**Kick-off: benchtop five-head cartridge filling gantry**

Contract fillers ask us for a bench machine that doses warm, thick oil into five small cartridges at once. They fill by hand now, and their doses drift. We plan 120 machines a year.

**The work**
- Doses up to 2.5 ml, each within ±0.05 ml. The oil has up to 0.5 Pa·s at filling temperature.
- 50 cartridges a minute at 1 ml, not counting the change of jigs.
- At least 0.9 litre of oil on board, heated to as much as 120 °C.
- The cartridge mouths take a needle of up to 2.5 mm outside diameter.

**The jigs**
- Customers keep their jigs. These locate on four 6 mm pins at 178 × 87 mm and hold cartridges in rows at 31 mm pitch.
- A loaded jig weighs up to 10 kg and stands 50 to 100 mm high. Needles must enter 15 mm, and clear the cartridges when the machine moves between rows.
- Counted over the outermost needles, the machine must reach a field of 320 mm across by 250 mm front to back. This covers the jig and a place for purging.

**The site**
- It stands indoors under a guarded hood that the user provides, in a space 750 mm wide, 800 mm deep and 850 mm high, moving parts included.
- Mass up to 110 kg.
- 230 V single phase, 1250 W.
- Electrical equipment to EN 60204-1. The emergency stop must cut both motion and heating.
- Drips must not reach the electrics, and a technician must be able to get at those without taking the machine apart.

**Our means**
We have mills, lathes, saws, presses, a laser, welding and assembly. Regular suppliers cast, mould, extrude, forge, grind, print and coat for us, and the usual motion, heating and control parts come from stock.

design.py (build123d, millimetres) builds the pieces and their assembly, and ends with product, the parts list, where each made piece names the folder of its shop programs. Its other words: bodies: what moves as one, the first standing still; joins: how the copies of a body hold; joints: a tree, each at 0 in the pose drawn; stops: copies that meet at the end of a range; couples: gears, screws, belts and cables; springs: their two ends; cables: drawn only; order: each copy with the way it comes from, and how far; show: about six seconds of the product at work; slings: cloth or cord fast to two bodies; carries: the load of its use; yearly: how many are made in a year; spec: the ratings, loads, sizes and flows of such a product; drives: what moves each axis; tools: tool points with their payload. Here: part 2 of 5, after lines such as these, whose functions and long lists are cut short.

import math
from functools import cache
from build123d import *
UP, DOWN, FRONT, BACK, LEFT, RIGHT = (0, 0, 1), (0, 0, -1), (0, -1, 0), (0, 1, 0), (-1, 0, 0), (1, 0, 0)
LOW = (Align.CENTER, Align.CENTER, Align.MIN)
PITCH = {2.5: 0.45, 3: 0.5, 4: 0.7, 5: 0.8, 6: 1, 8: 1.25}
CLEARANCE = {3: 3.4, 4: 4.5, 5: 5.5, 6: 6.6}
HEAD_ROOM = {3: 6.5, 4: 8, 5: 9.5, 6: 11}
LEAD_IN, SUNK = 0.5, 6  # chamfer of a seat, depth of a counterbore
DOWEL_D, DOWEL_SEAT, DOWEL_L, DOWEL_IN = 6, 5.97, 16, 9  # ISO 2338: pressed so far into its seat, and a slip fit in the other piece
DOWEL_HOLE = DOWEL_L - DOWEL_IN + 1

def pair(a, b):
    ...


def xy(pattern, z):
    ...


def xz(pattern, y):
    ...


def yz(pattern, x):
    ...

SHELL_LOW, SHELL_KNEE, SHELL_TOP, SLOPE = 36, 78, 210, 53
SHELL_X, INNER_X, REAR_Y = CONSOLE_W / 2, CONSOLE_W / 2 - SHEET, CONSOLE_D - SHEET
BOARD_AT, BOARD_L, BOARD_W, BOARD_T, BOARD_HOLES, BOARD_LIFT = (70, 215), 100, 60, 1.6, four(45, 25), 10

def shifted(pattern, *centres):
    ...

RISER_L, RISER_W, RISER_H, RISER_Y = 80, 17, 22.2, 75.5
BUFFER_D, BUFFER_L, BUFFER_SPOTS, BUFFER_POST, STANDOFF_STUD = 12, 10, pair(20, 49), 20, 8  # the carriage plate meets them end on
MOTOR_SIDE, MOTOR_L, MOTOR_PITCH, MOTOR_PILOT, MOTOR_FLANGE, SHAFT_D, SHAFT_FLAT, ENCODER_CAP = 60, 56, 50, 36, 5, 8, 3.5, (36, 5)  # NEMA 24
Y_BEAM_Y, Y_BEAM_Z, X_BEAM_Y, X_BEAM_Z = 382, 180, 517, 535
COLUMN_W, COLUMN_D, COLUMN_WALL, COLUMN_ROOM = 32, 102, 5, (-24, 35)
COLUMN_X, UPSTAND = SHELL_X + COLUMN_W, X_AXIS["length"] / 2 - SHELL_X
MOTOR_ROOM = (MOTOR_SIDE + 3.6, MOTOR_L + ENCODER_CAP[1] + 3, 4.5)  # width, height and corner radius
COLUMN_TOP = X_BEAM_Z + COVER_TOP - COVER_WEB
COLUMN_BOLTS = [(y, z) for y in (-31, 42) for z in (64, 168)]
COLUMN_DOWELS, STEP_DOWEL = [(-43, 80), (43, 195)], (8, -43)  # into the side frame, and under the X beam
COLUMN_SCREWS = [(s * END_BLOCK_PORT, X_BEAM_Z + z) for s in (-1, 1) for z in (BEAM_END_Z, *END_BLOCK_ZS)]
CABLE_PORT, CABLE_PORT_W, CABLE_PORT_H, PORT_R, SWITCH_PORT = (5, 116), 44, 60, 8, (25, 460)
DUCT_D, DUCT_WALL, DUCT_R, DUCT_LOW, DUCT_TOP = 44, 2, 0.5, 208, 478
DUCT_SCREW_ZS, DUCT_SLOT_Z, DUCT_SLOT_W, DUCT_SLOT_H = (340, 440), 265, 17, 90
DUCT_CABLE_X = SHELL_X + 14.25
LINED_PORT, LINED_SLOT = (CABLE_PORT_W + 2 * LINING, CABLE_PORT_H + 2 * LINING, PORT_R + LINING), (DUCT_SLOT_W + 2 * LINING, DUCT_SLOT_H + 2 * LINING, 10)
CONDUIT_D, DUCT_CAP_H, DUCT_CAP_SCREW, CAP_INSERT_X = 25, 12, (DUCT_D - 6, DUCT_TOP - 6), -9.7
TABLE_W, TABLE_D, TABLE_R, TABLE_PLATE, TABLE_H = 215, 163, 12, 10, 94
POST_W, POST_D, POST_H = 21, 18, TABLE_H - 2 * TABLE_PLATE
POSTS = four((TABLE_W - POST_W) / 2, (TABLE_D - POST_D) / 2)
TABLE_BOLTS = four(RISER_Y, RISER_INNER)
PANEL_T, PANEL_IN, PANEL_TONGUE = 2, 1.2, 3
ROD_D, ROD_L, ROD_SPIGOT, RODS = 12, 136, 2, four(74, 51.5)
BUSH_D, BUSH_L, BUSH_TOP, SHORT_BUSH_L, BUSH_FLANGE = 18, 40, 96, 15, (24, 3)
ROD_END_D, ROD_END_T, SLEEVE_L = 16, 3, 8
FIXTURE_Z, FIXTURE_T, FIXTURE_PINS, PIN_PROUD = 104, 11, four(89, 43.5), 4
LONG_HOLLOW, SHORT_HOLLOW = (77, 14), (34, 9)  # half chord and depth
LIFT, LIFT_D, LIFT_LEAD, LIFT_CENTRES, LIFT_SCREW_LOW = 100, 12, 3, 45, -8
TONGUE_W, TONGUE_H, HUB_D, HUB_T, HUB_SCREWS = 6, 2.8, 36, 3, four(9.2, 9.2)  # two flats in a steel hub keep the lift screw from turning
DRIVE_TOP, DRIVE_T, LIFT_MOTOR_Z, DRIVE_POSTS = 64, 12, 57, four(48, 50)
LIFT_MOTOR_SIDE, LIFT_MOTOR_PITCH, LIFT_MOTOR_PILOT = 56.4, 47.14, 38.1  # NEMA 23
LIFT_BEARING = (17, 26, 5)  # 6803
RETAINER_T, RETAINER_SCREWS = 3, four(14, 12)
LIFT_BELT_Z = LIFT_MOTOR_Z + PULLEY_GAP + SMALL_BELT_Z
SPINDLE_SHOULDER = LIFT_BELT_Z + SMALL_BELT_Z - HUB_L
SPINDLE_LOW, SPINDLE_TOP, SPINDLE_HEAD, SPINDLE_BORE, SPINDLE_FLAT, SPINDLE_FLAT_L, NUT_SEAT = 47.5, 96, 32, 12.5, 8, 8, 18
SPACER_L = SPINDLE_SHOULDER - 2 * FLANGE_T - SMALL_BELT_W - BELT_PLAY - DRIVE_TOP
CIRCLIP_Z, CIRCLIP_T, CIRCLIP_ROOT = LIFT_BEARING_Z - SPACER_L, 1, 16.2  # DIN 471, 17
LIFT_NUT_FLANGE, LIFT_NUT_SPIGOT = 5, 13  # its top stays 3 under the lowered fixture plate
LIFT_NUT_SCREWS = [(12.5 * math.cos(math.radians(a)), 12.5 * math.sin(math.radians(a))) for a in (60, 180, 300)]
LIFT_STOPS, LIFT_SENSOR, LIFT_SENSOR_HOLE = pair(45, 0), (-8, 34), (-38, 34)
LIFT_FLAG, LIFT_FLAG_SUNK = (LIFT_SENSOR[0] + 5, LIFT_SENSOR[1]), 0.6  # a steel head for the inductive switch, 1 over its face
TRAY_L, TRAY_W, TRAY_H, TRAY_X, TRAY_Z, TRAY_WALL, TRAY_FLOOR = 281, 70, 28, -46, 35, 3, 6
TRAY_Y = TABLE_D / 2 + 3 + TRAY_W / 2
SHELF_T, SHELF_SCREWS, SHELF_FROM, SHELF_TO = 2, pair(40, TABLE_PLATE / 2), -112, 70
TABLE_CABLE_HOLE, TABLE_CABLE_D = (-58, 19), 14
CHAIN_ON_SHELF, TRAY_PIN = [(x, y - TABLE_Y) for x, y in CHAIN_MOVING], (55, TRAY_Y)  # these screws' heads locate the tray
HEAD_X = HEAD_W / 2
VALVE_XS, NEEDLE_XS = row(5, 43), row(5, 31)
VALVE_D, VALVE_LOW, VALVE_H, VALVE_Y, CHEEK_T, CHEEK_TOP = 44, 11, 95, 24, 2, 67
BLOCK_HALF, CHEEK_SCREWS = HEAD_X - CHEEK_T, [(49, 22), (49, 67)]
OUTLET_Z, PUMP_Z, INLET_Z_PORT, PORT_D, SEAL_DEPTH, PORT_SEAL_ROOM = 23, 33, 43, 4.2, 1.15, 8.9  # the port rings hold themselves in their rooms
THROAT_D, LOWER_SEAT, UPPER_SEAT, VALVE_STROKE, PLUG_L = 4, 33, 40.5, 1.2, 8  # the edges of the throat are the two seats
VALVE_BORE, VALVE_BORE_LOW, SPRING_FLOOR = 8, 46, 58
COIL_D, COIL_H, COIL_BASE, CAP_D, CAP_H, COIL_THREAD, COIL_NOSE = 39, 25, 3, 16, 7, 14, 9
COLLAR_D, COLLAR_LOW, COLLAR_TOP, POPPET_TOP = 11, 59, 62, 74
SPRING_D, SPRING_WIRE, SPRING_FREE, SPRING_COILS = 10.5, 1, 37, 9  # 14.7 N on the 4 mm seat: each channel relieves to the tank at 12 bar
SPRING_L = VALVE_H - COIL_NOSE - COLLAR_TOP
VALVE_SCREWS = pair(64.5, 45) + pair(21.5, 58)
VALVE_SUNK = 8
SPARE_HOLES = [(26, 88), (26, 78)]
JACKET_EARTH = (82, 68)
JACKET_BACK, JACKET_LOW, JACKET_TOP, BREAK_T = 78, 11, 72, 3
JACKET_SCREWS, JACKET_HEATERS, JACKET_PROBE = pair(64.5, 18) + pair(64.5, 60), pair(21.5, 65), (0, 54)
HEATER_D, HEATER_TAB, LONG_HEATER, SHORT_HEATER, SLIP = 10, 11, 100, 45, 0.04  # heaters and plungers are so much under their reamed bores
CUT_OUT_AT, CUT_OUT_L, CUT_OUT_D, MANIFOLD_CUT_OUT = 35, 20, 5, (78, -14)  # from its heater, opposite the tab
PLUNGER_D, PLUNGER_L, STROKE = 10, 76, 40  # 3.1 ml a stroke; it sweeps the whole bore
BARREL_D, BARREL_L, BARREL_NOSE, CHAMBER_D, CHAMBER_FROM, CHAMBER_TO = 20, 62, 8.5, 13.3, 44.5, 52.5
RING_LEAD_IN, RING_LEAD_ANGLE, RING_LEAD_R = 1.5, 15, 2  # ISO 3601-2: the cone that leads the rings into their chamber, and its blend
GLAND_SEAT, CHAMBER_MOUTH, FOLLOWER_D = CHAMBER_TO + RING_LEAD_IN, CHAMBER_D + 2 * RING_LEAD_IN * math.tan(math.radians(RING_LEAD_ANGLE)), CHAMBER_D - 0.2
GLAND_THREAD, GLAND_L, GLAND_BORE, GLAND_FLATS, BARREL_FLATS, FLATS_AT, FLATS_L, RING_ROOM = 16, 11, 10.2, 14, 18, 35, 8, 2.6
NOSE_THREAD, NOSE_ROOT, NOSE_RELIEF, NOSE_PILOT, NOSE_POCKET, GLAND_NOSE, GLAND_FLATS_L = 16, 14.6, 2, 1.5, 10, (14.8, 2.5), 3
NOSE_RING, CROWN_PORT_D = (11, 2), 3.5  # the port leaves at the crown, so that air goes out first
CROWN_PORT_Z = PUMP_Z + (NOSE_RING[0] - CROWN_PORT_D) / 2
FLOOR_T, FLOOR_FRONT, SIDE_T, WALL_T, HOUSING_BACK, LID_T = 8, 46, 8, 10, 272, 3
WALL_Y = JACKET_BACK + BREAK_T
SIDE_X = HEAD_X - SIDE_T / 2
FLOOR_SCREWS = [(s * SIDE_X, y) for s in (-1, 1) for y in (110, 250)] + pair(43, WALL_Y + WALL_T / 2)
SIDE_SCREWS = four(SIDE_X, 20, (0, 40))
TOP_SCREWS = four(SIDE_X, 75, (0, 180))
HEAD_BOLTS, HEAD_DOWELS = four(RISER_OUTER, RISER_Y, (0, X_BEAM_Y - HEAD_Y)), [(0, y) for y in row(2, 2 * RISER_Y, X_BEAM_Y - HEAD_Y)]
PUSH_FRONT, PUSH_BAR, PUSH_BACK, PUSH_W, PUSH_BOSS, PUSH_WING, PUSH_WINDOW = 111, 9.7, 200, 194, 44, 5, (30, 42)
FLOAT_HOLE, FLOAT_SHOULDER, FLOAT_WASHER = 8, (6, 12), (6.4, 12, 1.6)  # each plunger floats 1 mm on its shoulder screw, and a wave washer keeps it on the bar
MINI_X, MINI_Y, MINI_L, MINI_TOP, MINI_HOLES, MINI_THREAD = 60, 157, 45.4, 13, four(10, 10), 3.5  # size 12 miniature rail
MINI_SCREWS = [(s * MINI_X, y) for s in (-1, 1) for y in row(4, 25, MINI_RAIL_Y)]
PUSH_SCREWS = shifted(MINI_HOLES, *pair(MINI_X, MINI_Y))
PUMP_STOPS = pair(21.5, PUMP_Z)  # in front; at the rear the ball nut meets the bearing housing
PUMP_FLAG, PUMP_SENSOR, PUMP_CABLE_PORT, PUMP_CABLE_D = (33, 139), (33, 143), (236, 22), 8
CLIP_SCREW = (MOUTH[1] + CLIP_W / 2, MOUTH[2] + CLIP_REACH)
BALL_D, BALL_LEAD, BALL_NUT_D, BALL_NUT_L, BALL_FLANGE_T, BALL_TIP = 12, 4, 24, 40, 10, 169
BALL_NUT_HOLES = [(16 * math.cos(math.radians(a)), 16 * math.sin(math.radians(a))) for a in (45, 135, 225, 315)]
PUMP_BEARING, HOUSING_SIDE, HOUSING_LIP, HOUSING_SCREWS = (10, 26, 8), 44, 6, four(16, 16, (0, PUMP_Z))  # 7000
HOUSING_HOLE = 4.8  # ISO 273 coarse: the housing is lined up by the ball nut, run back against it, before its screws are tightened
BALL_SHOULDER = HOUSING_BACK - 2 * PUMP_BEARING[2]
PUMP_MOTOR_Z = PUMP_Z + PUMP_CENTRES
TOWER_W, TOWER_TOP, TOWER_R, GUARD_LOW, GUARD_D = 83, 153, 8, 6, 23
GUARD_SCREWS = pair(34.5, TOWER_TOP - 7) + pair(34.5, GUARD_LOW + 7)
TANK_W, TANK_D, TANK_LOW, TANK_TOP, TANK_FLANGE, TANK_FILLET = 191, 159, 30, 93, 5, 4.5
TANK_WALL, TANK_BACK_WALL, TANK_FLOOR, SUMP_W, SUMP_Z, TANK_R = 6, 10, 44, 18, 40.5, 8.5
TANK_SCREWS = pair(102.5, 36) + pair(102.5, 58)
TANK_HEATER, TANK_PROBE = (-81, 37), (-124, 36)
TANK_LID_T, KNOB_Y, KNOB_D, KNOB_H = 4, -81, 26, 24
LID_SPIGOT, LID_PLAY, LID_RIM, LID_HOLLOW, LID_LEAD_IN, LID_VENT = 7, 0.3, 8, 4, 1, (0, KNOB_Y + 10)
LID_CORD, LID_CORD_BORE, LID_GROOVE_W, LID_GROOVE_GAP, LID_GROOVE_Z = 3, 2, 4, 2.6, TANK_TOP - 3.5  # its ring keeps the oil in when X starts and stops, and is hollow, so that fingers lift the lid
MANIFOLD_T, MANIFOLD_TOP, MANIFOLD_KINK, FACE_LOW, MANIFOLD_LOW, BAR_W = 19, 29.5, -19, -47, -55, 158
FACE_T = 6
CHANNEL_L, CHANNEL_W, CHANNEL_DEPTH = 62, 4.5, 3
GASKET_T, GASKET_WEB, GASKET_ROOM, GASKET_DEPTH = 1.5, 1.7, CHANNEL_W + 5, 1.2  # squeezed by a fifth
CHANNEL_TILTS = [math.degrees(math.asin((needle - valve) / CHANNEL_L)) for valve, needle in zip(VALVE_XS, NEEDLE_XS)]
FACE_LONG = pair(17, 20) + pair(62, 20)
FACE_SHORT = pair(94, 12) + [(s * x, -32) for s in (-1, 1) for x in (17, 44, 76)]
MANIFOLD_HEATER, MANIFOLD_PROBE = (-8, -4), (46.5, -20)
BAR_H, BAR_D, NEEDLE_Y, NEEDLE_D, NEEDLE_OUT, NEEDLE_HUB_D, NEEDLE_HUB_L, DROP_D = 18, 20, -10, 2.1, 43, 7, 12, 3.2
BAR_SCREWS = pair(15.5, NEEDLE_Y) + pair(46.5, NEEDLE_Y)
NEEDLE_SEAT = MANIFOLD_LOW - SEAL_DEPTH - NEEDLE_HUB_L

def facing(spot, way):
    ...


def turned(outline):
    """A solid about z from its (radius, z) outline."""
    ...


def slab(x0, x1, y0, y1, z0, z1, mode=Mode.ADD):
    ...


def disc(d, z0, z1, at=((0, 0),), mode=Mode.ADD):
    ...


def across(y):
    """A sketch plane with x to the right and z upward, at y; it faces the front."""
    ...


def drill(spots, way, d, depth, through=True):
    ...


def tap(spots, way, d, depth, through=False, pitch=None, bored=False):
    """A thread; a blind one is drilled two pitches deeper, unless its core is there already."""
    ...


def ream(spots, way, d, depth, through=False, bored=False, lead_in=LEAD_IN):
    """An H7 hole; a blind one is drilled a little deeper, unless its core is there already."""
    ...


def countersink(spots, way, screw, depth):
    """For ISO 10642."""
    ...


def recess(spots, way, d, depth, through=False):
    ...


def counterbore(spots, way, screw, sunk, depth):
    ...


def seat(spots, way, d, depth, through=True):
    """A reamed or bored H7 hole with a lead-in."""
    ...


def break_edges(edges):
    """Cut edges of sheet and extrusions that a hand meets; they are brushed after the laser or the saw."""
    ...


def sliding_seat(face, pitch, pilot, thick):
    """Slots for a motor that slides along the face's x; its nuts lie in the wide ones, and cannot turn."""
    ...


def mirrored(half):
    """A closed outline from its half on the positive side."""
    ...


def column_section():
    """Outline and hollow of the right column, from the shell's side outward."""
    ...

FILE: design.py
def column(side):
    """Origin: on the bench, under the middle of the face that lies on the shell."""
    outline, room = ([(side * x, y) for x, y in points] for points in column_section())
    way = (side, 0, 0)
    with BuildPart() as post:
        with BuildSketch(Plane.XY.offset(SHELL_LOW)):
            Polygon(*outline[::side], align=None)
            Polygon(*room[::side], align=None, mode=Mode.SUBTRACT)
        extrude(amount=COLUMN_TOP - SHELL_LOW)
        slab(0, side * UPSTAND, -COLUMN_D, COLUMN_D, X_BEAM_Z, COLUMN_TOP, Mode.SUBTRACT)
        upstand = post.faces().filter_by(Axis.X).sort_by_distance((0, 0, COLUMN_TOP))[0]
        break_edges(post.edges().group_by(Axis.Z)[0] + upstand.edges().filter_by(Axis.Z))
        with BuildSketch(Plane.YZ):
            with Locations(CABLE_PORT):
                RectangleRounded(CABLE_PORT_W, CABLE_PORT_H, PORT_R)
        extrude(amount=side * (COLUMN_WALL + 1), mode=Mode.SUBTRACT)
        counterbore(yz(COLUMN_BOLTS, side * COLUMN_W), way, 5, SUNK, COLUMN_W)
        drill(yz(COLUMN_SCREWS, side * COLUMN_W), way, CLEARANCE[4], COLUMN_W - UPSTAND)
        ream(yz(COLUMN_DOWELS, 0), (-side, 0, 0), DOWEL_D, DOWEL_HOLE)
        ream([(side * STEP_DOWEL[0], STEP_DOWEL[1], X_BEAM_Z)], UP, DOWEL_SEAT, DOWEL_IN + 1)
    return post.part


def make_left_column():
    with BuildPart() as post:
        add(column(-1))
        with BuildSketch(Plane.YZ):  # room for the X motor
            with Locations((0, X_BEAM_Z)):
                RectangleRounded(MOTOR_ROOM[0], 2 * MOTOR_ROOM[1], MOTOR_ROOM[2])
        extrude(amount=-UPSTAND, mode=Mode.SUBTRACT)
        drill(yz([SWITCH_PORT], 0), RIGHT, 8, COLUMN_WALL)
    return post.part


def make_right_column():
    with BuildPart() as post:
        add(column(1))
        with BuildSketch(across(COLUMN_D / 2)):
            with Locations((DUCT_CABLE_X - SHELL_X, DUCT_SLOT_Z)):
                SlotOverall(DUCT_SLOT_H, DUCT_SLOT_W, rotation=90)
        extrude(amount=COLUMN_D / 2 - COLUMN_ROOM[1], mode=Mode.SUBTRACT)
        tap([(COLUMN_W / 2, COLUMN_D / 2, z) for z in DUCT_SCREW_ZS], BACK, 4, 9)
    return post.part


def make_duct():
    """Origin: on the bench, under the middle of the face that lies on the column."""
    with BuildPart() as duct:
        slab(-COLUMN_W / 2, COLUMN_W / 2, 0, DUCT_D, DUCT_LOW, DUCT_TOP)
        fillet(duct.edges().filter_by(Axis.Z), DUCT_R)
        slab(DUCT_WALL - COLUMN_W / 2, COLUMN_W / 2 - DUCT_WALL, DUCT_WALL, DUCT_D - DUCT_WALL, DUCT_LOW, DUCT_TOP, Mode.SUBTRACT)
        break_edges(duct.faces().filter_by(Axis.Z).edges())
        with BuildSketch(across(DUCT_WALL)):
            with Locations((DUCT_CABLE_X - SHELL_X - COLUMN_W / 2, DUCT_SLOT_Z)):
                RectangleRounded(*LINED_SLOT)
        extrude(amount=DUCT_WALL, mode=Mode.SUBTRACT)
        drill([(0, 0, z) for z in DUCT_SCREW_ZS], FRONT, CLEARANCE[4], DUCT_WALL)
        drill([(0, DUCT_D, z) for z in DUCT_SCREW_ZS], BACK, 9, DUCT_WALL)  # the screws go in through these
        drill(yz([DUCT_CAP_SCREW], COLUMN_W / 2), RIGHT, CLEARANCE[3], DUCT_WALL)
    return duct.part


def make_duct_cap():
    """Shuts the duct's top; its screw draws it against the right wall, and closes its slit on the conduit."""
    half = COLUMN_W / 2 - DUCT_WALL
    with BuildPart() as cap:
        slab(0.3 - half, half, DUCT_WALL + 0.3, DUCT_D - DUCT_WALL - 0.3, DUCT_TOP - DUCT_CAP_H, DUCT_TOP)
        fillet(cap.edges().filter_by(Axis.Z), 1)
        disc(CONDUIT_D, DUCT_TOP - DUCT_CAP_H, DUCT_TOP, [(0, DUCT_D / 2)], Mode.SUBTRACT)
        slab(-1, 1, DUCT_D / 2, DUCT_D, DUCT_TOP - DUCT_CAP_H, DUCT_TOP, Mode.SUBTRACT)
        with Locations(facing((-half, *DUCT_CAP_SCREW), RIGHT)):
            Cylinder(CLEARANCE[3] / 2, 2 * half, align=LOW, mode=Mode.SUBTRACT)
            Cylinder(2, half + CAP_INSERT_X + 4, align=LOW, mode=Mode.SUBTRACT)
    return cap.part


# ================================================================ table
def make_table_bottom():
    with BuildPart() as plate:
        with BuildSketch():
            RectangleRounded(TABLE_W, TABLE_D, TABLE_R)
            with Locations((0, -LIFT_CENTRES)):
                RectangleRounded(LIFT_MOTOR_SIDE + 3.6, LIFT_MOTOR_SIDE + 3.6, 6.5, mode=Mode.SUBTRACT)  # the lift motor hangs into it
        extrude(amount=TABLE_PLATE)
        drill(xy(RODS, TABLE_PLATE), UP, ROD_END_D + 1.5, TABLE_PLATE)
        drill([(0, 0, TABLE_PLATE)], UP, 16, TABLE_PLATE)
        drill(xy(TABLE_BOLTS, TABLE_PLATE), UP, CLEARANCE[5], TABLE_PLATE)
        ream(xy(pair(RISER_Y, 0), TABLE_PLATE), UP, DOWEL_D, TABLE_PLATE, through=True)
        countersink(xy(POSTS, 0), DOWN, 5, TABLE_PLATE)
        tap(xz(SHELF_SCREWS, TABLE_D / 2), BACK, 4, 10)
    return plate.part


def make_table_top():
    with BuildPart() as plate:
        with BuildSketch(Plane.XY.offset(TABLE_H - TABLE_PLATE)):
            RectangleRounded(TABLE_W, TABLE_D, TABLE_R)
        extrude(amount=TABLE_PLATE)
        seat(xy(RODS, TABLE_H), UP, BUSH_D + 0.03, TABLE_PLATE)  # room for the retaining compound
        recess([(0, 0, TABLE_H)], UP, SPINDLE_HEAD + 4, TABLE_PLATE, through=True)
        countersink(xy(POSTS, TABLE_H), UP, 5, TABLE_PLATE)
        countersink(xy(DRIVE_POSTS, TABLE_H), UP, 4, TABLE_PLATE)
        tap(xy(LIFT_STOPS, TABLE_H), UP, 4, TABLE_PLATE, through=True)
        tap(xy([LIFT_SENSOR], TABLE_H), UP, 3, TABLE_PLATE, through=True)
        drill(xy([LIFT_SENSOR_HOLE], TABLE_H), UP, 10, TABLE_PLATE)
    return plate.part


def post_section():
    """About the screw; the round corner lies toward +x, +y."""
    x, y, play = POST_W / 2, POST_D / 2, 0.15
    a, b, deep = PANEL_IN - play, PANEL_IN + PANEL_T + play, PANEL_TONGUE + 0.3
    return [(x - TABLE_R, y), (-x, y), (-x, y - a), (deep - x, y - a), (deep - x, y - b), (-x, y - b), (-x, -y), (x - b, -y), (x - b, deep - y), (x - a, deep - y), (x - a, -y), (x, -y), (x, y - TABLE_R)]


def make_corner_post():
    points = post_section()
    with BuildPart() as post:
        with BuildSketch():
            with BuildLine():
                Polyline(*points)
                RadiusArc(points[0], points[-1], TABLE_R)
            make_face()
        extrude(amount=POST_H / 2, both=True)
        tap([(0, 0, POST_H / 2)], UP, 5, 13)
        tap([(0, 0, -POST_H / 2)], DOWN, 5, 13)
    return post.part


def table_panel(length):
    with BuildPart() as panel:
        Box(length + 2 * PANEL_TONGUE, POST_H - 0.2, PANEL_T)
    return panel.part


def make_front_wall():
    return table_panel(TABLE_W - 2 * POST_W)


def make_side_wall():
    return table_panel(TABLE_D - 2 * POST_D)


def make_back_wall():
    with BuildPart() as panel:
        add(table_panel(TABLE_W - 2 * POST_W))
        drill([(TABLE_CABLE_HOLE[0], TABLE_CABLE_HOLE[1] - TABLE_H / 2, PANEL_T / 2)], UP, TABLE_CABLE_D, PANEL_T)
    return panel.part


def make_drive_plate():
    low, (bore, outside, wide) = DRIVE_TOP - DRIVE_T, LIFT_BEARING
    with BuildPart() as plate:
        slab(-85, 85, -77, 63, low, DRIVE_TOP)
        fillet(plate.edges().filter_by(Axis.Z), 4)
        with BuildSketch(Plane.XY.offset(low)):
            with Locations((0, -LIFT_CENTRES - 10)):
                RectangleRounded(LIFT_MOTOR_SIDE + 2.6, LIFT_MOTOR_SIDE + 23.6, 6.5)
        extrude(amount=LIFT_MOTOR_Z - low, mode=Mode.SUBTRACT)
        sliding_seat(Plane((0, -LIFT_CENTRES, LIFT_MOTOR_Z), x_dir=BACK, z_dir=UP), LIFT_MOTOR_PITCH, LIFT_MOTOR_PILOT, DRIVE_T)
        recess([(0, 0, DRIVE_TOP)], UP, outside - 3, DRIVE_T, through=True)
        seat([(0, 0, DRIVE_TOP)], UP, outside, 2 * wide, through=False)
        drill(xy(RODS, DRIVE_TOP), UP, BUSH_D + 1, DRIVE_T)
        drill(xy(DRIVE_POSTS, DRIVE_TOP), UP, CLEARANCE[4], DRIVE_T)
        drill(xy([LIFT_SENSOR_HOLE], DRIVE_TOP), UP, 14, DRIVE_T)
        tap(xy(RETAINER_SCREWS, DRIVE_TOP), UP, 3, DRIVE_T, through=True)
    return plate.part


def make_retainer():
    with BuildPart() as retainer:
        with BuildSketch():
            RectangleRounded(38, 34, 5)
        extrude(amount=RETAINER_T)
        drill([(0, 0, RETAINER_T)], UP, LIFT_BEARING[1] - 3, RETAINER_T)
        countersink(xy(RETAINER_SCREWS, RETAINER_T), UP, 3, RETAINER_T)
    return retainer.part


SPINDLE_D, SPACER_D = LIFT_BEARING[0], 19.8


def make_spindle():
    r, head, bore, root, c = SPINDLE_D / 2, SPINDLE_HEAD / 2, SPINDLE_BORE / 2, CIRCLIP_ROOT / 2, LEAD_IN
    seat_low = SPINDLE_TOP - LIFT_NUT_SPIGOT - 0.5
    with BuildPart() as spindle:
        add(turned([(bore, SPINDLE_LOW), (r - c, SPINDLE_LOW), (r, SPINDLE_LOW + c), (r, CIRCLIP_Z - CIRCLIP_T - 0.1), (root, CIRCLIP_Z - CIRCLIP_T - 0.1), (root, CIRCLIP_Z), (r, CIRCLIP_Z),
                    (r, SPINDLE_SHOULDER), (head, SPINDLE_SHOULDER), (head, SPINDLE_TOP), (NUT_SEAT / 2 + c, SPINDLE_TOP), (NUT_SEAT / 2, SPINDLE_TOP - c), (NUT_SEAT / 2, seat_low), (bore, seat_low)]))
        slab(-r, r, SPINDLE_FLAT, r, LIFT_BELT_Z - SPINDLE_FLAT_L / 2, LIFT_BELT_Z + SPINDLE_FLAT_L / 2, Mode.SUBTRACT)  # for the pulley's set screw
        tap(xy(LIFT_NUT_SCREWS, SPINDLE_TOP), UP, 3, 9)
    return spindle.part


def ring(bore, outside, length):
    with BuildPart() as sleeve:
        disc(outside, 0, length)
        disc(bore, 0, length, mode=Mode.SUBTRACT)
    return sleeve.part


def make_spindle_spacer():
    return ring(SPINDLE_D + 0.2, SPACER_D, SPACER_L)


def make_lift_hub():
    with BuildPart() as hub:
        with BuildSketch():
            Circle(HUB_D / 2)
            Rectangle(LIFT_D + 0.3, TONGUE_W + 0.1, mode=Mode.SUBTRACT)
        extrude(amount=HUB_T)
        countersink(xy(HUB_SCREWS, 0), DOWN, 3, HUB_T)
    return hub.part


def make_rod_end():
    with BuildPart() as washer:
        disc(ROD_END_D, 0, ROD_END_T)
        countersink([(0, 0, 0)], DOWN, 4, ROD_END_T)
    return washer.part


def make_fixture_plate():
    top = FIXTURE_Z + FIXTURE_T
    with BuildPart() as plate:
        with BuildSketch(Plane.XY.offset(FIXTURE_Z)):
            RectangleRounded(TABLE_W, TABLE_D, TABLE_R)
            for (chord, depth), edge, way in ((LONG_HOLLOW, TABLE_D / 2, (0, 1)), (SHORT_HOLLOW, TABLE_W / 2, (1, 0))):
                radius = (chord ** 2 + depth ** 2) / (2 * depth)
                with Locations(*[(s * way[0] * (edge - depth + radius), s * way[1] * (edge - depth + radius)) for s in (-1, 1)]):
                    Circle(radius, mode=Mode.SUBTRACT)
        extrude(amount=FIXTURE_T)
        countersink(xy(RODS, top), UP, 5, FIXTURE_T)
        seat(xy(FIXTURE_PINS, top), UP, DOWEL_SEAT, FIXTURE_T)
        seat(xy(RODS, FIXTURE_Z), DOWN, ROD_D + 0.05, ROD_SPIGOT, through=False)
        recess([(0, 0, FIXTURE_Z)], DOWN, HUB_D + 0.2, HUB_T)
        recess([(0, 0, FIXTURE_Z + HUB_T)], DOWN, 10, 4)  # for the head of the screw in the lift screw's end
        drill(xy(HUB_SCREWS, FIXTURE_Z + HUB_T), DOWN, 2.5, 6.6, through=False)
        tap(xy(HUB_SCREWS, FIXTURE_Z + HUB_T), DOWN, 3, 5.8, bored=True)
        recess(xy([LIFT_FLAG], FIXTURE_Z), DOWN, 7, LIFT_FLAG_SUNK)
        tap(xy([LIFT_FLAG], FIXTURE_Z), DOWN, 3, 7.5)
    return plate.part


def make_tray():
    with BuildPart() as tray:
        with BuildSketch():
            RectangleRounded(TRAY_L, TRAY_W, 5)
        extrude(amount=TRAY_H)
        with BuildSketch(Plane.XY.offset(TRAY_FLOOR)):
            RectangleRounded(TRAY_L - 2 * TRAY_WALL, TRAY_W - 2 * TRAY_WALL, 4.5)
        extrude(amount=TRAY_H, mode=Mode.SUBTRACT)
        pockets = shifted(CHAIN_ON_SHELF + [TRAY_PIN], (-TRAY_X, -TRAY_Y))
        recess(xy(pockets + [(-x, -y) for x, y in pockets], 0), DOWN, 6.5, 3.5)  # it seats either way round
    return tray.part


def make_shelf():
    back = TABLE_D / 2
    with BuildPart() as shelf:
        slab(SHELF_FROM, SHELF_TO, back, back + SHELF_T, 0, TRAY_Z)
        slab(SHELF_FROM, SHELF_TO, back, back + TRAY_W, TRAY_Z - SHELF_T, TRAY_Z)
        bends = [e for e in shelf.edges().filter_by(Axis.X) if e.center().Y < back + 2 * SHELF_T and e.center().Z > TRAY_Z / 2]
        fillet(min(bends, key=lambda e: e.center().Z), SHELF_T)
        fillet(shelf.edges().filter_by(Axis.X).group_by(Axis.Z)[-1].sort_by(Axis.Y)[0], 2 * SHELF_T)
        drill(xz(SHELF_SCREWS, back + SHELF_T), BACK, CLEARANCE[4], SHELF_T)
        drill(xz([TABLE_CABLE_HOLE], back + SHELF_T), BACK, TABLE_CABLE_D, SHELF_T)
        drill(xy(CHAIN_ON_SHELF + [TRAY_PIN], TRAY_Z), UP, CLEARANCE[3], SHELF_T)
    return shelf.part


# ================================================================ head
def make_pump_floor():
    with BuildPart() as floor:
        slab(-HEAD_X, HEAD_X, FLOOR_FRONT, HOUSING_BACK, 0, FLOOR_T)
        tap(xy(HEAD_BOLTS, FLOOR_T), UP, 5, FLOOR_T, through=True)
        ream(xy(HEAD_DOWELS, FLOOR_T), UP, DOWEL_D, FLOOR_T, through=True)
        countersink(xy(FLOOR_SCREWS, 0), DOWN, 3, FLOOR_T)
        tap(xy(MINI_SCREWS + [PUMP_SENSOR], FLOOR_T), UP, 3, FLOOR_T, through=True)
    return floor.part


def make_left_pump_side():
    """Origin: in its middle plane."""
    with BuildPart() as side:
        slab(-SIDE_T / 2, SIDE_T / 2, WALL_Y + WALL_T, HOUSING_BACK, FLOOR_T, JACKET_TOP)
        tap([(0, y, FLOOR_T) for x, y in FLOOR_SCREWS if x == SIDE_X], DOWN, 3, 10)
        tap([(0, y, JACKET_TOP) for x, y in TOP_SCREWS if x > 0], UP, 3, 8)
        tap([(0, WALL_Y + WALL_T, z) for x, z in SIDE_SCREWS if x > 0], FRONT, 3, 12)
        tap([(0, HOUSING_BACK, z) for x, z in SIDE_SCREWS if x > 0], BACK, 3, 12)
    return side.part


def make_right_pump_side():
    with BuildPart() as side:
        add(make_left_pump_side())
        drill(yz([PUMP_CABLE_PORT], SIDE_T / 2), RIGHT, PUMP_CABLE_D, SIDE_T)
        tap(yz([CLIP_SCREW], SIDE_T / 2), RIGHT, 5, SIDE_T, through=True)
    return side.part


def barrel_holes(y):
    return [(x, y, PUMP_Z) for x in VALVE_XS]


def make_pump_wall():
    with BuildPart() as wall:
        slab(-HEAD_X, HEAD_X, WALL_Y, WALL_Y + WALL_T, FLOOR_T, JACKET_TOP)
        drill(barrel_holes(WALL_Y), FRONT, BARREL_D + 2, WALL_T)
        countersink(xz(SIDE_SCREWS, WALL_Y), FRONT, 3, WALL_T)
        tap(xz(JACKET_SCREWS + PUMP_STOPS, WALL_Y), FRONT, 5, WALL_T, through=True)
        tap([(x, y, FLOOR_T) for x, y in FLOOR_SCREWS if abs(x) < SIDE_X], DOWN, 3, 9)
    return wall.part


def make_rear_plate():
    back = HOUSING_BACK + WALL_T
    with BuildPart() as plate:
        with BuildSketch(across(back)) as outline:
            Polygon(*mirrored([(HEAD_X, 0), (HEAD_X, JACKET_TOP + LID_T), (TOWER_W / 2, JACKET_TOP + LID_T), (TOWER_W / 2, TOWER_TOP)]), align=None)
            fillet([v for v in outline.vertices() if abs(v.X) < TOWER_W], TOWER_R)
        extrude(amount=WALL_T)
        sliding_seat(Plane((0, HOUSING_BACK, PUMP_MOTOR_Z), x_dir=DOWN, z_dir=BACK), MOTOR_PITCH, MOTOR_PILOT, WALL_T)
        tap(xz(GUARD_SCREWS, HOUSING_BACK), FRONT, 3, WALL_T, through=True)
        drill([(0, HOUSING_BACK, PUMP_Z)], FRONT, 22, WALL_T)
        drill(xz(HOUSING_SCREWS, back), BACK, HOUSING_HOLE, WALL_T)
        countersink(xz(SIDE_SCREWS, back), BACK, 3, WALL_T)
    return plate.part


def make_pump_cover():
    with BuildPart() as cover:
        slab(-HEAD_X, HEAD_X, WALL_Y, HOUSING_BACK - 0.3, JACKET_TOP, JACKET_TOP + LID_T)
        countersink(xy(TOP_SCREWS, JACKET_TOP + LID_T), UP, 3, LID_T)
    return cover.part


def make_belt_cover():
    front = HOUSING_BACK + WALL_T
    with BuildPart() as cover:
        with BuildSketch(across(front)):
            with Locations((0, (GUARD_LOW + TOWER_TOP) / 2)):
                RectangleRounded(TOWER_W, TOWER_TOP - GUARD_LOW, TOWER_R)
        extrude(amount=-GUARD_D)
        with BuildSketch(across(front)):
            with Locations((0, (GUARD_LOW + TOWER_TOP) / 2)):
                RectangleRounded(TOWER_W - 25, TOWER_TOP - GUARD_LOW - 8, 8.5)
        extrude(amount=2.5 - GUARD_D, mode=Mode.SUBTRACT)
        counterbore(xz(GUARD_SCREWS, front + GUARD_D), BACK, 3, SUNK, GUARD_D)
    return cover.part


def make_bearing_housing():
    half, front = HOUSING_SIDE / 2, BALL_SHOULDER - HOUSING_LIP
    with BuildPart() as housing:
        slab(-half, half, front, HOUSING_BACK, PUMP_Z - half, PUMP_Z + half)
        fillet(housing.edges().filter_by(Axis.Y), 3)
        drill([(0, HOUSING_BACK, PUMP_Z)], BACK, 20, HOUSING_BACK - front)
        recess(xz(shifted(BALL_NUT_HOLES, (0, PUMP_Z)), front), FRONT, HEAD_ROOM[4], 4.5)  # for the heads of the ball nut's screws
        seat([(0, HOUSING_BACK, PUMP_Z)], BACK, PUMP_BEARING[1], 2 * PUMP_BEARING[2], through=False)
        tap(xz(HOUSING_SCREWS, HOUSING_BACK), BACK, 4, 11)
    return housing.part


PUSH_LOW = FLOOR_T + MINI_TOP

def make_push_block():
    bar, boss, wing = PUSH_FRONT + PUSH_BAR, PUSH_BOSS / 2, PUSH_LOW + PUSH_WING
    with BuildPart() as block:
        with BuildSketch(Plane.XY.offset(PUSH_LOW)) as plan:
            Polygon(*mirrored([(PUSH_W / 2, PUSH_FRONT), (PUSH_W / 2, bar), (MINI_X + 16, bar + 21), (MINI_X + 16, MINI_Y + 16), (boss, MINI_Y + 16), (boss, PUSH_BACK)]), align=None)
            fillet([v for v in plan.vertices() if abs(v.X) < PUSH_BOSS and v.Y < PUSH_BACK - 1 or bar + 1 < v.Y < MINI_Y], 8.5)
        extrude(amount=PUSH_WING)
        with BuildSketch(Plane.XY.offset(wing)) as tee:
            Polygon(*mirrored([(PUSH_W / 2, PUSH_FRONT), (PUSH_W / 2, bar), (boss, bar), (boss, PUSH_BACK)]), align=None)
            fillet([v for v in tee.vertices() if abs(v.X) < PUSH_BOSS and v.Y < PUSH_BACK - 1], 8.5)
        extrude(amount=PUMP_Z + 15.5 - wing)
        slab(-boss, boss, PUSH_FRONT, PUSH_BACK, PUMP_Z - 15.5, PUSH_LOW)
        with BuildSketch(Plane.XY.offset(PUMP_Z - 9)):  # lets a key reach the middle plunger's screw
            with Locations((0, bar + PUSH_WINDOW[1] / 2)):
                RectangleRounded(*PUSH_WINDOW, 8.5)
        extrude(amount=PUSH_BOSS, mode=Mode.SUBTRACT)
        drill(xy(PUSH_SCREWS, wing), UP, CLEARANCE[3], PUSH_WING)
        tap(xy([PUMP_FLAG], wing), UP, 4, PUSH_WING, through=True)
        drill(barrel_holes(PUSH_FRONT), FRONT, FLOAT_HOLE, PUSH_BAR)
        recess([(0, PUSH_BACK, PUMP_Z)], BACK, 16, PUSH_BACK - bar - PUSH_WINDOW[1] + 2)
        seat([(0, PUSH_BACK, PUMP_Z)], BACK, BALL_NUT_D + 0.05, BALL_NUT_L - BALL_FLANGE_T + 1, through=False)
        tap(xz(shifted(BALL_NUT_HOLES, (0, PUMP_Z)), PUSH_BACK), BACK, 4, 11)
    return block.part


def make_heat_break():
    with BuildPart() as sheet:
        slab(-HEAD_X, HEAD_X, JACKET_BACK, WALL_Y, JACKET_LOW, JACKET_TOP)
        drill(barrel_holes(JACKET_BACK), FRONT, BARREL_D + 2, BREAK_T)
        drill(xz(JACKET_SCREWS, JACKET_BACK), FRONT, CLEARANCE[5], BREAK_T)
    return sheet.part


def heater_screws():
    """Of the jacket's heaters and their cut-outs."""
    return [(x + math.copysign(1, x) * out, y) for x, y in JACKET_HEATERS for out in (-HEATER_TAB, CUT_OUT_AT)]


def make_jacket():
    deep = JACKET_BACK - VALVE_D
    with BuildPart() as jacket:
        slab(-BLOCK_HALF, BLOCK_HALF, VALVE_D, JACKET_BACK, JACKET_LOW, JACKET_TOP)
        drill(barrel_holes(JACKET_BACK), BACK, BARREL_D + 0.5, deep)
        counterbore(xz(JACKET_SCREWS, VALVE_D), FRONT, 5, SUNK, deep)
        tap(xz(VALVE_SCREWS, VALVE_D), FRONT, 5, 12)
        ream(xy(JACKET_HEATERS, JACKET_TOP), UP, HEATER_D, SHORT_HEATER + 1)
        tap(xy(heater_screws(), JACKET_TOP), UP, 3, 7)
        tap(xy([JACKET_EARTH], JACKET_TOP), UP, 4, 8)
        tap(xy([JACKET_PROBE], JACKET_TOP), UP, 5, 9)
        for side, way in ((-1, LEFT), (1, RIGHT)):
            tap(yz(CHEEK_SCREWS, side * BLOCK_HALF), way, 3, 6)
    return jacket.part


def make_side_cover():
    """Hides the joint of valve block and jacket. Origin: on its inner face."""
    gap = 0.3
    with BuildPart() as cover:
        with BuildSketch(Plane.YZ):
            Polygon((gap, 0), (FLOOR_FRONT - gap, 0), (FLOOR_FRONT - gap, FLOOR_T + gap), (JACKET_BACK, FLOOR_T + gap), (JACKET_BACK, JACKET_TOP), (VALVE_D + gap, JACKET_TOP), (VALVE_D + gap, CHEEK_TOP), (gap, CHEEK_TOP), align=None)
        extrude(amount=CHEEK_T)
        drill(yz(CHEEK_SCREWS, CHEEK_T), RIGHT, CLEARANCE[3], CHEEK_T)
    return cover.part


def ports(z, y=0):
    return [(x, y, z) for x in VALVE_XS]


def make_valve_block():
    step, floor = CHEEK_TOP + 0.2, VALVE_D - NOSE_POCKET
    with BuildPart() as block:
        with BuildSketch(across(VALVE_D)):
            Polygon(*mirrored([(BLOCK_HALF, VALVE_LOW), (BLOCK_HALF, step), (HEAD_X, step), (HEAD_X, VALVE_H)]), align=None)
        extrude(amount=VALVE_D)
        for z in (INLET_Z_PORT, OUTLET_Z):  # from the tank, and to the needles
            drill(ports(z), FRONT, PORT_D, VALVE_Y, through=False)
            recess(ports(z), FRONT, PORT_SEAL_ROOM, SEAL_DEPTH)
        recess(ports(PUMP_Z, VALVE_D), BACK, NOSE_THREAD - 1, NOSE_POCKET)  # for the cylinders
        tap(ports(PUMP_Z, VALVE_D), BACK, NOSE_THREAD, NOSE_POCKET - 1.6, pitch=1, bored=True)
        drill(ports(CROWN_PORT_Z, floor), BACK, CROWN_PORT_D, floor - VALVE_Y, through=False)
        counterbore(xz(VALVE_SCREWS, 0), FRONT, 5, VALVE_SUNK, VALVE_D)
        tap(xz(FACE_LONG, 0), FRONT, 4, 12)
        tap(xz(TANK_SCREWS, 0), FRONT, 3, 9)
        recess(ports(VALVE_H, VALVE_Y), UP, COIL_THREAD - 1, VALVE_H - SPRING_FLOOR)
        tap(ports(VALVE_H, VALVE_Y), UP, COIL_THREAD, COIL_NOSE + 1, pitch=1, bored=True)
        recess(ports(SPRING_FLOOR, VALVE_Y), UP, VALVE_BORE - 0.3, SPRING_FLOOR - UPPER_SEAT)
        ream(ports(SPRING_FLOOR, VALVE_Y), UP, VALVE_BORE, SPRING_FLOOR - VALVE_BORE_LOW, bored=True)
        recess(ports(VALVE_LOW, VALVE_Y), DOWN, VALVE_BORE, LOWER_SEAT - VALVE_LOW)
        ream(ports(LOWER_SEAT, VALVE_Y), DOWN, THROAT_D, UPPER_SEAT - LOWER_SEAT, through=True, lead_in=0)
        tap(ports(VALVE_LOW, VALVE_Y), DOWN, 10, PLUG_L + 1.6, pitch=1)
        tap(yz(SPARE_HOLES, HEAD_X), RIGHT, 3, 7)
    return block.part


# Down, the poppet shuts the tank off and the cylinder feeds the needle. Lifted, by its coil or by 12 bar, it opens the tank, and the stem shuts the needle off.
CONE_D, NOSE_D, NECK_D, LAND_D, LAND_LOW, RING_GROOVE, RING_ROOT, SPIGOT_D, ARMATURE_STUD = 5.6, 3.4, 2, 7.86, 47, (49, 51), 5.5, 7, 6
STEM_LOW, STEM_THREAD, STEM_STUD, STEM_RELIEF, STEM_SLOT = 26, 2.5, 5, (1.9, 1.5), (1, 1.2)
NOSE_Z = UPPER_SEAT - (THROAT_D - NOSE_D) / 2
NECK_TOP, NECK_LOW = NOSE_Z - (NOSE_D - NECK_D) / 2, LOWER_SEAT - VALVE_STROKE + (THROAT_D - NECK_D) / 2
CONE_TOP, CONE_LOW = NOSE_Z + (CONE_D - NOSE_D) / 2, NECK_LOW - (CONE_D - NECK_D) / 2


def make_poppet():
    """Its ring keeps the oil out of the spring's room and the coil. The land's play lets each cone centre itself on its seat."""
    r, cone, root, spigot, (low, high) = LAND_D / 2, CONE_D / 2, RING_ROOT / 2, SPIGOT_D / 2, RING_GROOVE
    with BuildPart() as poppet:
        add(turned([(0, NOSE_Z), (NOSE_D / 2, NOSE_Z), (cone, CONE_TOP), (cone, LAND_LOW), (r - LEAD_IN, LAND_LOW), (r, LAND_LOW + LEAD_IN), (r, low), (root, low), (root, high), (r, high),
                    (r, COLLAR_LOW), (COLLAR_D / 2, COLLAR_LOW), (COLLAR_D / 2, COLLAR_TOP), (spigot, COLLAR_TOP), (spigot, POPPET_TOP), (0, POPPET_TOP)]))
        tap([(0, 0, NOSE_Z)], DOWN, STEM_THREAD, STEM_STUD + 1)
        tap([(0, 0, POPPET_TOP)], UP, 4, ARMATURE_STUD + 1)
    return poppet.part


def make_stem():
    """Screwed into the poppet from below, through the throat."""
    stud, relief, top = STEM_THREAD / 2, STEM_RELIEF[0] / 2, NOSE_Z + STEM_STUD
    with BuildPart() as stem:
        add(turned([(0, STEM_LOW), (CONE_D / 2, STEM_LOW), (CONE_D / 2, CONE_LOW), (NECK_D / 2, NECK_LOW), (NECK_D / 2, NECK_TOP), (NOSE_D / 2, NOSE_Z), (relief, NOSE_Z),
                    (relief, NOSE_Z + STEM_RELIEF[1]), (stud, NOSE_Z + STEM_RELIEF[1]), (stud, top + relief - stud), (relief, top), (0, top)]))
        slab(-CONE_D, CONE_D, -STEM_SLOT[0] / 2, STEM_SLOT[0] / 2, STEM_LOW, STEM_LOW + STEM_SLOT[1], Mode.SUBTRACT)
    return stem.part


def make_valve_spring():
    return ring(SPRING_D - 2 * SPRING_WIRE, SPRING_D, SPRING_L)


def make_cylinder():
    """Origin: the shoulder that seats on the valve block."""
    r, bore, chamber, nose, root, pilot, c = BARREL_D / 2, PLUNGER_D / 2, CHAMBER_D / 2, NOSE_THREAD / 2, NOSE_ROOT / 2, NOSE_PILOT - BARREL_NOSE, LEAD_IN
    with BuildPart() as barrel:
        add(turned([(bore, -BARREL_NOSE), (root, -BARREL_NOSE), (root, pilot), (nose, pilot + nose - root), (nose, -NOSE_RELIEF), (root, -NOSE_RELIEF), (root, 0), (r, 0), (r, BARREL_L - c), (r - c, BARREL_L),
                    (GLAND_THREAD / 2, BARREL_L), (GLAND_THREAD / 2, GLAND_SEAT + 2), (GLAND_THREAD / 2 - 0.5, GLAND_SEAT + 2), (GLAND_THREAD / 2 - 0.5, GLAND_SEAT), (CHAMBER_MOUTH / 2, GLAND_SEAT),
                    (chamber, CHAMBER_TO), (chamber, CHAMBER_FROM), (bore, CHAMBER_FROM)]))
        fillet(barrel.edges().filter_by(GeomType.CIRCLE).filter_by_position(Axis.Z, CHAMBER_TO - c, CHAMBER_TO + c), RING_LEAD_R)
        for s in (-1, 1):
            slab(s * BARREL_FLATS / 2, s * BARREL_D, -r, r, FLATS_AT, FLATS_AT + FLATS_L, Mode.SUBTRACT)
    return barrel.part


def make_gland():
    """Origin: the shoulder that seats in the cylinder. Its spigot reaches through the lead-in, and shuts the rings' room."""
    r, nose, bore, spigot = GLAND_THREAD / 2, GLAND_NOSE[0] / 2, GLAND_BORE / 2, FOLLOWER_D / 2
    with BuildPart() as gland:
        add(turned([(bore, -RING_LEAD_IN), (spigot, -RING_LEAD_IN), (spigot, 0), (nose, 0), (nose, GLAND_NOSE[1]), (r, GLAND_NOSE[1] + r - nose), (r, GLAND_L), (bore + LEAD_IN, GLAND_L), (bore, GLAND_L - LEAD_IN)]))
        for s in (-1, 1):
            slab(s * GLAND_FLATS / 2, s * GLAND_THREAD, -r, r, GLAND_L - GLAND_FLATS_L, GLAND_L, Mode.SUBTRACT)
    return gland.part


def make_seal_spacer():
    return ring(GLAND_BORE, FOLLOWER_D, CHAMBER_TO - CHAMBER_FROM - 2 * RING_ROOM)


def face_outline():
    return [(BAR_W / 2, FACE_LOW), (HEAD_X, MANIFOLD_KINK), (HEAD_X, MANIFOLD_TOP)]


def channels():
    """The upper end of each channel on the manifold's front, with x down the channel."""
    return [Location(across(-MANIFOLD_T)) * Location((x, OUTLET_Z), tilt - 90) for x, tilt in zip(VALVE_XS, CHANNEL_TILTS)]


def make_manifold():
    ends = [OUTLET_Z - CHANNEL_L * math.cos(math.radians(tilt)) for tilt in CHANNEL_TILTS]
    with BuildPart() as manifold:
        with BuildSketch(across(0)) as outline:
            Polygon(*mirrored([(BAR_W / 2, MANIFOLD_LOW), *face_outline()]), align=None)
            fillet([v for v in outline.vertices() if abs(v.Y - FACE_LOW) < 0.1], 6.5)
        extrude(amount=MANIFOLD_T)
        for wide, deep in ((GASKET_ROOM, GASKET_DEPTH), (CHANNEL_W, CHANNEL_DEPTH)):  # the channels close the valves' pitch to the needles'
            with BuildSketch(*channels()):
                SlotCenterPoint((CHANNEL_L / 2, 0), (0, 0), wide)
            extrude(amount=-deep, mode=Mode.SUBTRACT)
        floor = CHANNEL_DEPTH - MANIFOLD_T
        drill(ports(OUTLET_Z, floor), FRONT, PORT_D, -floor)
        for x, z in zip(NEEDLE_XS, ends):
            drill([(x, floor, z)], FRONT, PORT_D, NEEDLE_Y - floor + 1.5, through=False)
            drill([(x, NEEDLE_Y, MANIFOLD_LOW)], DOWN, DROP_D, z - MANIFOLD_LOW, through=False)
        drill(xz(FACE_LONG, -MANIFOLD_T), FRONT, CLEARANCE[4], MANIFOLD_T)
        tap(xz(FACE_SHORT, -MANIFOLD_T), FRONT, 4, 11)
        tap(xy(BAR_SCREWS, MANIFOLD_LOW), DOWN, 4, 10)
        heater_bore(MANIFOLD_HEATER, HEAD_X, (0, HEATER_TAB))
        tap(xz([MANIFOLD_PROBE], 0), BACK, 5, 9)
        tap(xz([MANIFOLD_CUT_OUT], 0), BACK, 3, 7)
    return manifold.part


def heater_bore(spot, half, tab):
    """The heater's tab is screwed down on the right."""
    ream(yz([spot], half), RIGHT, HEATER_D, LONG_HEATER + 2)
    tap(yz(shifted([tab], spot), half), RIGHT, 3, 7)


def make_gasket():
    with BuildPart() as gasket:
        with BuildSketch():
            SlotCenterPoint((CHANNEL_L / 2, 0), (0, 0), GASKET_ROOM - 0.1)
            SlotCenterPoint((CHANNEL_L / 2, 0), (0, 0), GASKET_ROOM - 0.1 - 2 * GASKET_WEB, mode=Mode.SUBTRACT)
        extrude(amount=GASKET_T)
    return gasket.part


FACE_Y = -MANIFOLD_T - FACE_T


def make_face_plate():
    with BuildPart() as plate:
        with BuildSketch(across(FACE_Y + FACE_T)):
            Polygon(*mirrored(face_outline()), align=None)
        extrude(amount=FACE_T)
        countersink(xz(FACE_LONG + FACE_SHORT, FACE_Y), FRONT, 4, FACE_T)
    return plate.part


def make_needle_bar():
    low, needles = MANIFOLD_LOW - BAR_H, [(x, NEEDLE_Y, MANIFOLD_LOW) for x in NEEDLE_XS]
    with BuildPart() as bar:
        slab(-BAR_W / 2, BAR_W / 2, -BAR_D, 0, low, MANIFOLD_LOW)
        fillet(bar.edges().filter_by(Axis.Z).group_by(Axis.Y)[0], 2)
        drill(needles, UP, NEEDLE_D + 0.2, BAR_H)
        recess(needles, UP, NEEDLE_HUB_D + 0.2, MANIFOLD_LOW - NEEDLE_SEAT)
        counterbore(xy(BAR_SCREWS, low), DOWN, 4, SUNK, BAR_H)
    return bar.part


TANK_ROOM = (TANK_W - 2 * TANK_WALL, TANK_D - TANK_WALL - TANK_BACK_WALL)
TANK_ROOM_Y = -TANK_BACK_WALL - TANK_ROOM[1] / 2


def make_tank():
    half = TANK_W / 2
    with BuildPart() as tank:
        with BuildSketch(Plane.XY.offset(TANK_LOW)) as plan:
            Polygon(*mirrored([(half, -TANK_D), (half, -TANK_FLANGE), (HEAD_X, -TANK_FLANGE), (HEAD_X, 0)]), align=None)
            fillet([v for v in plan.vertices() if abs(v.X) < half + 1 and v.Y > -TANK_D / 2], TANK_FILLET)
            fillet(plan.vertices().group_by(Axis.Y)[0], 1.5)
        extrude(amount=TANK_TOP - TANK_LOW)
        with BuildSketch(Plane.XY.offset(TANK_FLOOR)):
            with Locations((0, TANK_ROOM_Y)):
                RectangleRounded(*TANK_ROOM, TANK_R)  # filled with 1 litre, 10 under its rim
        extrude(amount=TANK_TOP, mode=Mode.SUBTRACT)
        chamfer(tank.faces().sort_by(Axis.Z)[-1].inner_wires()[0].edges(), LID_LEAD_IN)
        with BuildSketch(Plane.XY.offset(SUMP_Z)):
            with Locations((0, -TANK_BACK_WALL - SUMP_W / 2)):
                RectangleRounded(TANK_ROOM[0], SUMP_W, TANK_R)
        extrude(amount=TANK_FLOOR - SUMP_Z, mode=Mode.SUBTRACT)
        drill(ports(INLET_Z_PORT), BACK, PORT_D, TANK_BACK_WALL + 6)
        drill(xz(TANK_SCREWS, 0), BACK, CLEARANCE[3], TANK_FLANGE)
        heater_bore(TANK_HEATER, half, (-HEATER_TAB, 0))
        drill(yz([TANK_HEATER], -half), LEFT, 6.8, TANK_W - LONG_HEATER - 2)  # a worn heater is driven out through it
        tap(yz([TANK_HEATER], -half), LEFT, 8, 8, bored=True)
        tap(yz(shifted([(CUT_OUT_AT, 0)], TANK_HEATER), half), RIGHT, 3, 7)
        tap(yz([TANK_PROBE], half), RIGHT, 5, 9)
    return tank.part


def tank_room(inset):
    """Width, depth and corner radius so far inside the tank's wall."""
    return TANK_ROOM[0] - 2 * inset, TANK_ROOM[1] - 2 * inset, TANK_R - inset


LID_LOW, LID_HOLLOW_ROOM = TANK_TOP - LID_SPIGOT, (*tank_room(LID_PLAY + LID_RIM)[:2], TANK_R)


def make_tank_lid():
    with BuildPart() as lid:
        slab(-TANK_W / 2, TANK_W / 2, -TANK_D, -1, TANK_TOP, TANK_TOP + TANK_LID_T)
        fillet(lid.edges().filter_by(Axis.Z), 1.5)
        with BuildSketch(Plane((0, TANK_ROOM_Y, TANK_TOP))):
            RectangleRounded(*tank_room(LID_PLAY))
        extrude(amount=-LID_SPIGOT)
        with BuildSketch(Plane((0, TANK_ROOM_Y, LID_LOW))):
            RectangleRounded(*LID_HOLLOW_ROOM)
        extrude(amount=LID_HOLLOW, mode=Mode.SUBTRACT)
        with BuildSketch(Plane((0, TANK_ROOM_Y, LID_GROOVE_Z))):
            RectangleRounded(*tank_room(0))
            RectangleRounded(*tank_room(LID_GROOVE_GAP), mode=Mode.SUBTRACT)
        extrude(amount=LID_GROOVE_W / 2, both=True, mode=Mode.SUBTRACT)
        thick = TANK_LID_T + LID_SPIGOT - LID_HOLLOW
        countersink([(0, KNOB_Y, LID_LOW + LID_HOLLOW)], DOWN, 5, thick)
        drill(xy([LID_VENT], LID_LOW + LID_HOLLOW), DOWN, 2, thick)  # lets air in, under the knob's rim
    return lid.part


def make_valve_board():
    with BuildPart() as board:
        Box(BOARD_L, BOARD_W, BOARD_T, align=LOW)
        disc(3.2, 0, BOARD_T, BOARD_HOLES, Mode.SUBTRACT)
    return board.part


# ================================================================ bought parts
def hexagon(across_flats, z0, z1, mode=Mode.ADD):
    extrude(Plane.XY.offset(z0) * Face(Wire.make_polygon([(across_flats / math.sqrt(3) * math.cos(k * math.pi / 3), across_flats / math.sqrt(3) * math.sin(k * math.pi / 3)) for k in range(6)])), amount=z1 - z0, dir=UP, mode=mode)


@cache
def make_screw(name):
    """ISO 4762, 7380, 10642 or 4026, by its name."""
    standard, size = name.split(" M")
    d, length = map(float, size.split("x"))
    r, key = d / 2, {3: 2, 4: 2.5, 5: 3, 8: 5}[d]
    tip = [(0, -length), (0.8 * r, -length), (r, 0.1 * d - length)]
    cap = {3: 2.75, 4: 3.5, 5: 4.25, 8: 6.5}[d]
    heads = {"ISO4762": [(r, 0), (cap, 0), (cap, 0.9 * d), (cap - 0.1 * d, d), (0, d)],
             "ISO7380": [(r, 0), (0.95 * d, 0), (0.95 * d, 0.08 * d), (0.86 * d, 0.22 * d), (0.66 * d, 0.41 * d), (0.39 * d, 0.55 * d), (0, 0.55 * d)],
             "ISO10642": [(r, -0.62 * d), (1.12 * d, 0), (0, 0)],
             "ISO4026": [(r, 0), (0, 0)]}
    top = heads[standard][-1][1]
    with BuildPart() as screw:
        add(turned(tip + heads[standard]))
        hexagon({"ISO4762": 0.8 * d, "ISO4026": r}.get(standard, key), top - 0.4 * d, top, Mode.SUBTRACT)
    return screw.part


def make_shoulder_screw(shoulder, length, head, high, d, neck, stud):
    """The shoulder seats on z = 0."""
    with BuildPart() as screw:
        disc(head, length, length + high)
        disc(shoulder, 0, length)
        disc(neck[0], -neck[1], 0)
        disc(d, -stud, -neck[1])
        hexagon(shoulder / 2, length + 0.4 * high, length + high, Mode.SUBTRACT)
    return screw.part


def make_thumb_screw():
    return turned([(0, -12), (2, -12), (2, 0), (4, 0), (4, 6), (8, 6), (8, 9.5), (0, 9.5)])


def make_dowel(length):
    r, c = DOWEL_D / 2, 0.1 * DOWEL_D
    return turned([(0, 0), (r - c, 0), (r, c), (r, length - c), (r - c, length), (0, length)])


def make_nut(d, across_flats, height, collar=0):
    """The collar holds a nylon insert."""
    with BuildPart() as nut:
        hexagon(across_flats, 0, height)
        disc(across_flats - 1, 0, height + collar)
        disc(d, 0, height + collar, mode=Mode.SUBTRACT)
    return nut.part


def make_insert(d, length):
    with BuildPart() as insert:
        disc(d + 1, -length, 0)
        disc(d, -length, 0, mode=Mode.SUBTRACT)
    return insert.part


STUD_FLANGE, STUD_L = 0.8, 10


def make_weld_stud():
    return turned([(0, 0), (2.75, 0), (2.75, STUD_FLANGE), (2, STUD_FLANGE), (2, STUD_L), (0, STUD_L)])


def make_bore_plug():
    with BuildPart() as plug:
        disc(14, 0, 4)
        disc(10, -PLUG_L, 0)
        hexagon(5, -1, 4, Mode.SUBTRACT)
    return plug.part


def make_circlip():
    inner, lug, gap = CIRCLIP_ROOT / 2, 3.8, 3.3
    with BuildPart() as circlip:
        with BuildSketch():
            with Locations((0, 0.5)):
                Circle(inner + 1.8)
            Rectangle(gap + 7, inner + lug - 0.5, align=(Align.CENTER, Align.MAX))
            Circle(inner, mode=Mode.SUBTRACT)
            Rectangle(gap, 2 * inner, align=(Align.CENTER, Align.MAX), mode=Mode.SUBTRACT)
            with Locations(*pair(gap, -inner - 1.4)):
                Circle(0.85, mode=Mode.SUBTRACT)
        extrude(amount=CIRCLIP_T)
    return circlip.part


def make_standoff(d, across_flats, length, stud=0):
    with BuildPart() as standoff:
        hexagon(across_flats, 0, length)
        disc(d, 3 if stud else 0, length, mode=Mode.SUBTRACT)
        if stud:
            disc(d, -stud, 0)
    return standoff.part


def make_stop_post(d, across_flats, length):
    """A brass standoff with a stud, tapped two diameters deep."""
    undercut, hanging = 1.5 * PITCH[d], (Align.CENTER, Align.CENTER, Align.MAX)
    with BuildPart() as post:
        Cylinder(0.59 * across_flats, length, align=LOW)
        chamfer(post.edges().filter_by(GeomType.CIRCLE), 0.08 * across_flats)
        with BuildSketch():
            RegularPolygon(across_flats / 2, 6, major_radius=False, rotation=30)
        extrude(amount=length, mode=Mode.INTERSECT)
        disc(d, length - 2 * d, length, mode=Mode.SUBTRACT)
        Cylinder(d / 2 - 0.65 * PITCH[d], undercut, align=hanging)
        disc(d, -STANDOFF_STUD, -undercut)
        chamfer(post.edges().group_by(Axis.Z)[0], 0.6 * PITCH[d])
    return post.part


def make_o_ring(bore, cord):
    with BuildPart() as o_ring:
        Torus((bore + cord) / 2, cord / 2)
    return o_ring.part


def make_lid_seal():
    wide, deep, radius = tank_room(LID_GROOVE_GAP / 2)
    with BuildPart() as cord:
        with BuildSketch(mode=Mode.PRIVATE) as plan:
            RectangleRounded(wide, deep, radius)
        with BuildSketch(Plane.XZ):
            with Locations((wide / 2, 0)):
                Circle(LID_CORD / 2)
                Circle(LID_CORD_BORE / 2, mode=Mode.SUBTRACT)
        sweep(path=plan.wire())
    return cord.part


PAD_T, PAD_BACK, PAD_GAP_TOP, LEFT_GAP, RIGHT_GAP = 10, -10, 44, (-87, -75), (-132, -40)  # foam on the tank; the gaps leave its heater's plug and fittings free
PAD_X, PAD_FRONT, PAD_LOW, PAD_HOLE = TANK_W / 2 + PAD_T, -TANK_D - PAD_T, TANK_LOW - PAD_T, KNOB_D - 2


def make_front_pad():
    with BuildPart() as pad:
        slab(-PAD_X, PAD_X, PAD_FRONT, -TANK_D, TANK_LOW, TANK_TOP)
    return pad.part


def make_side_pad(gap):
    """Its inner or outer face lies on x = 0."""
    with BuildPart() as pad:
        slab(0, PAD_T, -TANK_D, PAD_BACK, TANK_LOW, TANK_TOP)
        slab(0, PAD_T, gap[0], gap[1], TANK_LOW, PAD_GAP_TOP, Mode.SUBTRACT)
    return pad.part


def make_bottom_pad():
    with BuildPart() as pad:
        slab(-PAD_X, PAD_X, PAD_FRONT, FACE_Y - 1, PAD_LOW, TANK_LOW)
    return pad.part


def make_lid_pad():
    """It reaches out over the tank's pads, and its hole leaves the vent open under the knob's rim."""
    low = TANK_TOP + TANK_LID_T
    with BuildPart() as pad:
        slab(-PAD_X, PAD_X, PAD_FRONT, -1, low, low + PAD_T)
        disc(PAD_HOLE, low, low + PAD_T, [(0, KNOB_Y)], Mode.SUBTRACT)
    return pad.part


def make_face_pad():
    """Sticks to the face plate, and hangs down before the needle bar."""
    with BuildPart() as pad:
        with BuildSketch(across(FACE_Y)):
            Polygon(*mirrored([(BAR_W / 2, MANIFOLD_LOW - BAR_H), *face_outline()[:2], (HEAD_X, PAD_LOW - 1)]), align=None)
        extrude(amount=PAD_T)
    return pad.part


def make_hot_sign():
    with BuildPart() as sign:
        with BuildSketch():
            RegularPolygon(28, 3, rotation=90)
        extrude(amount=0.3)
    return sign.part
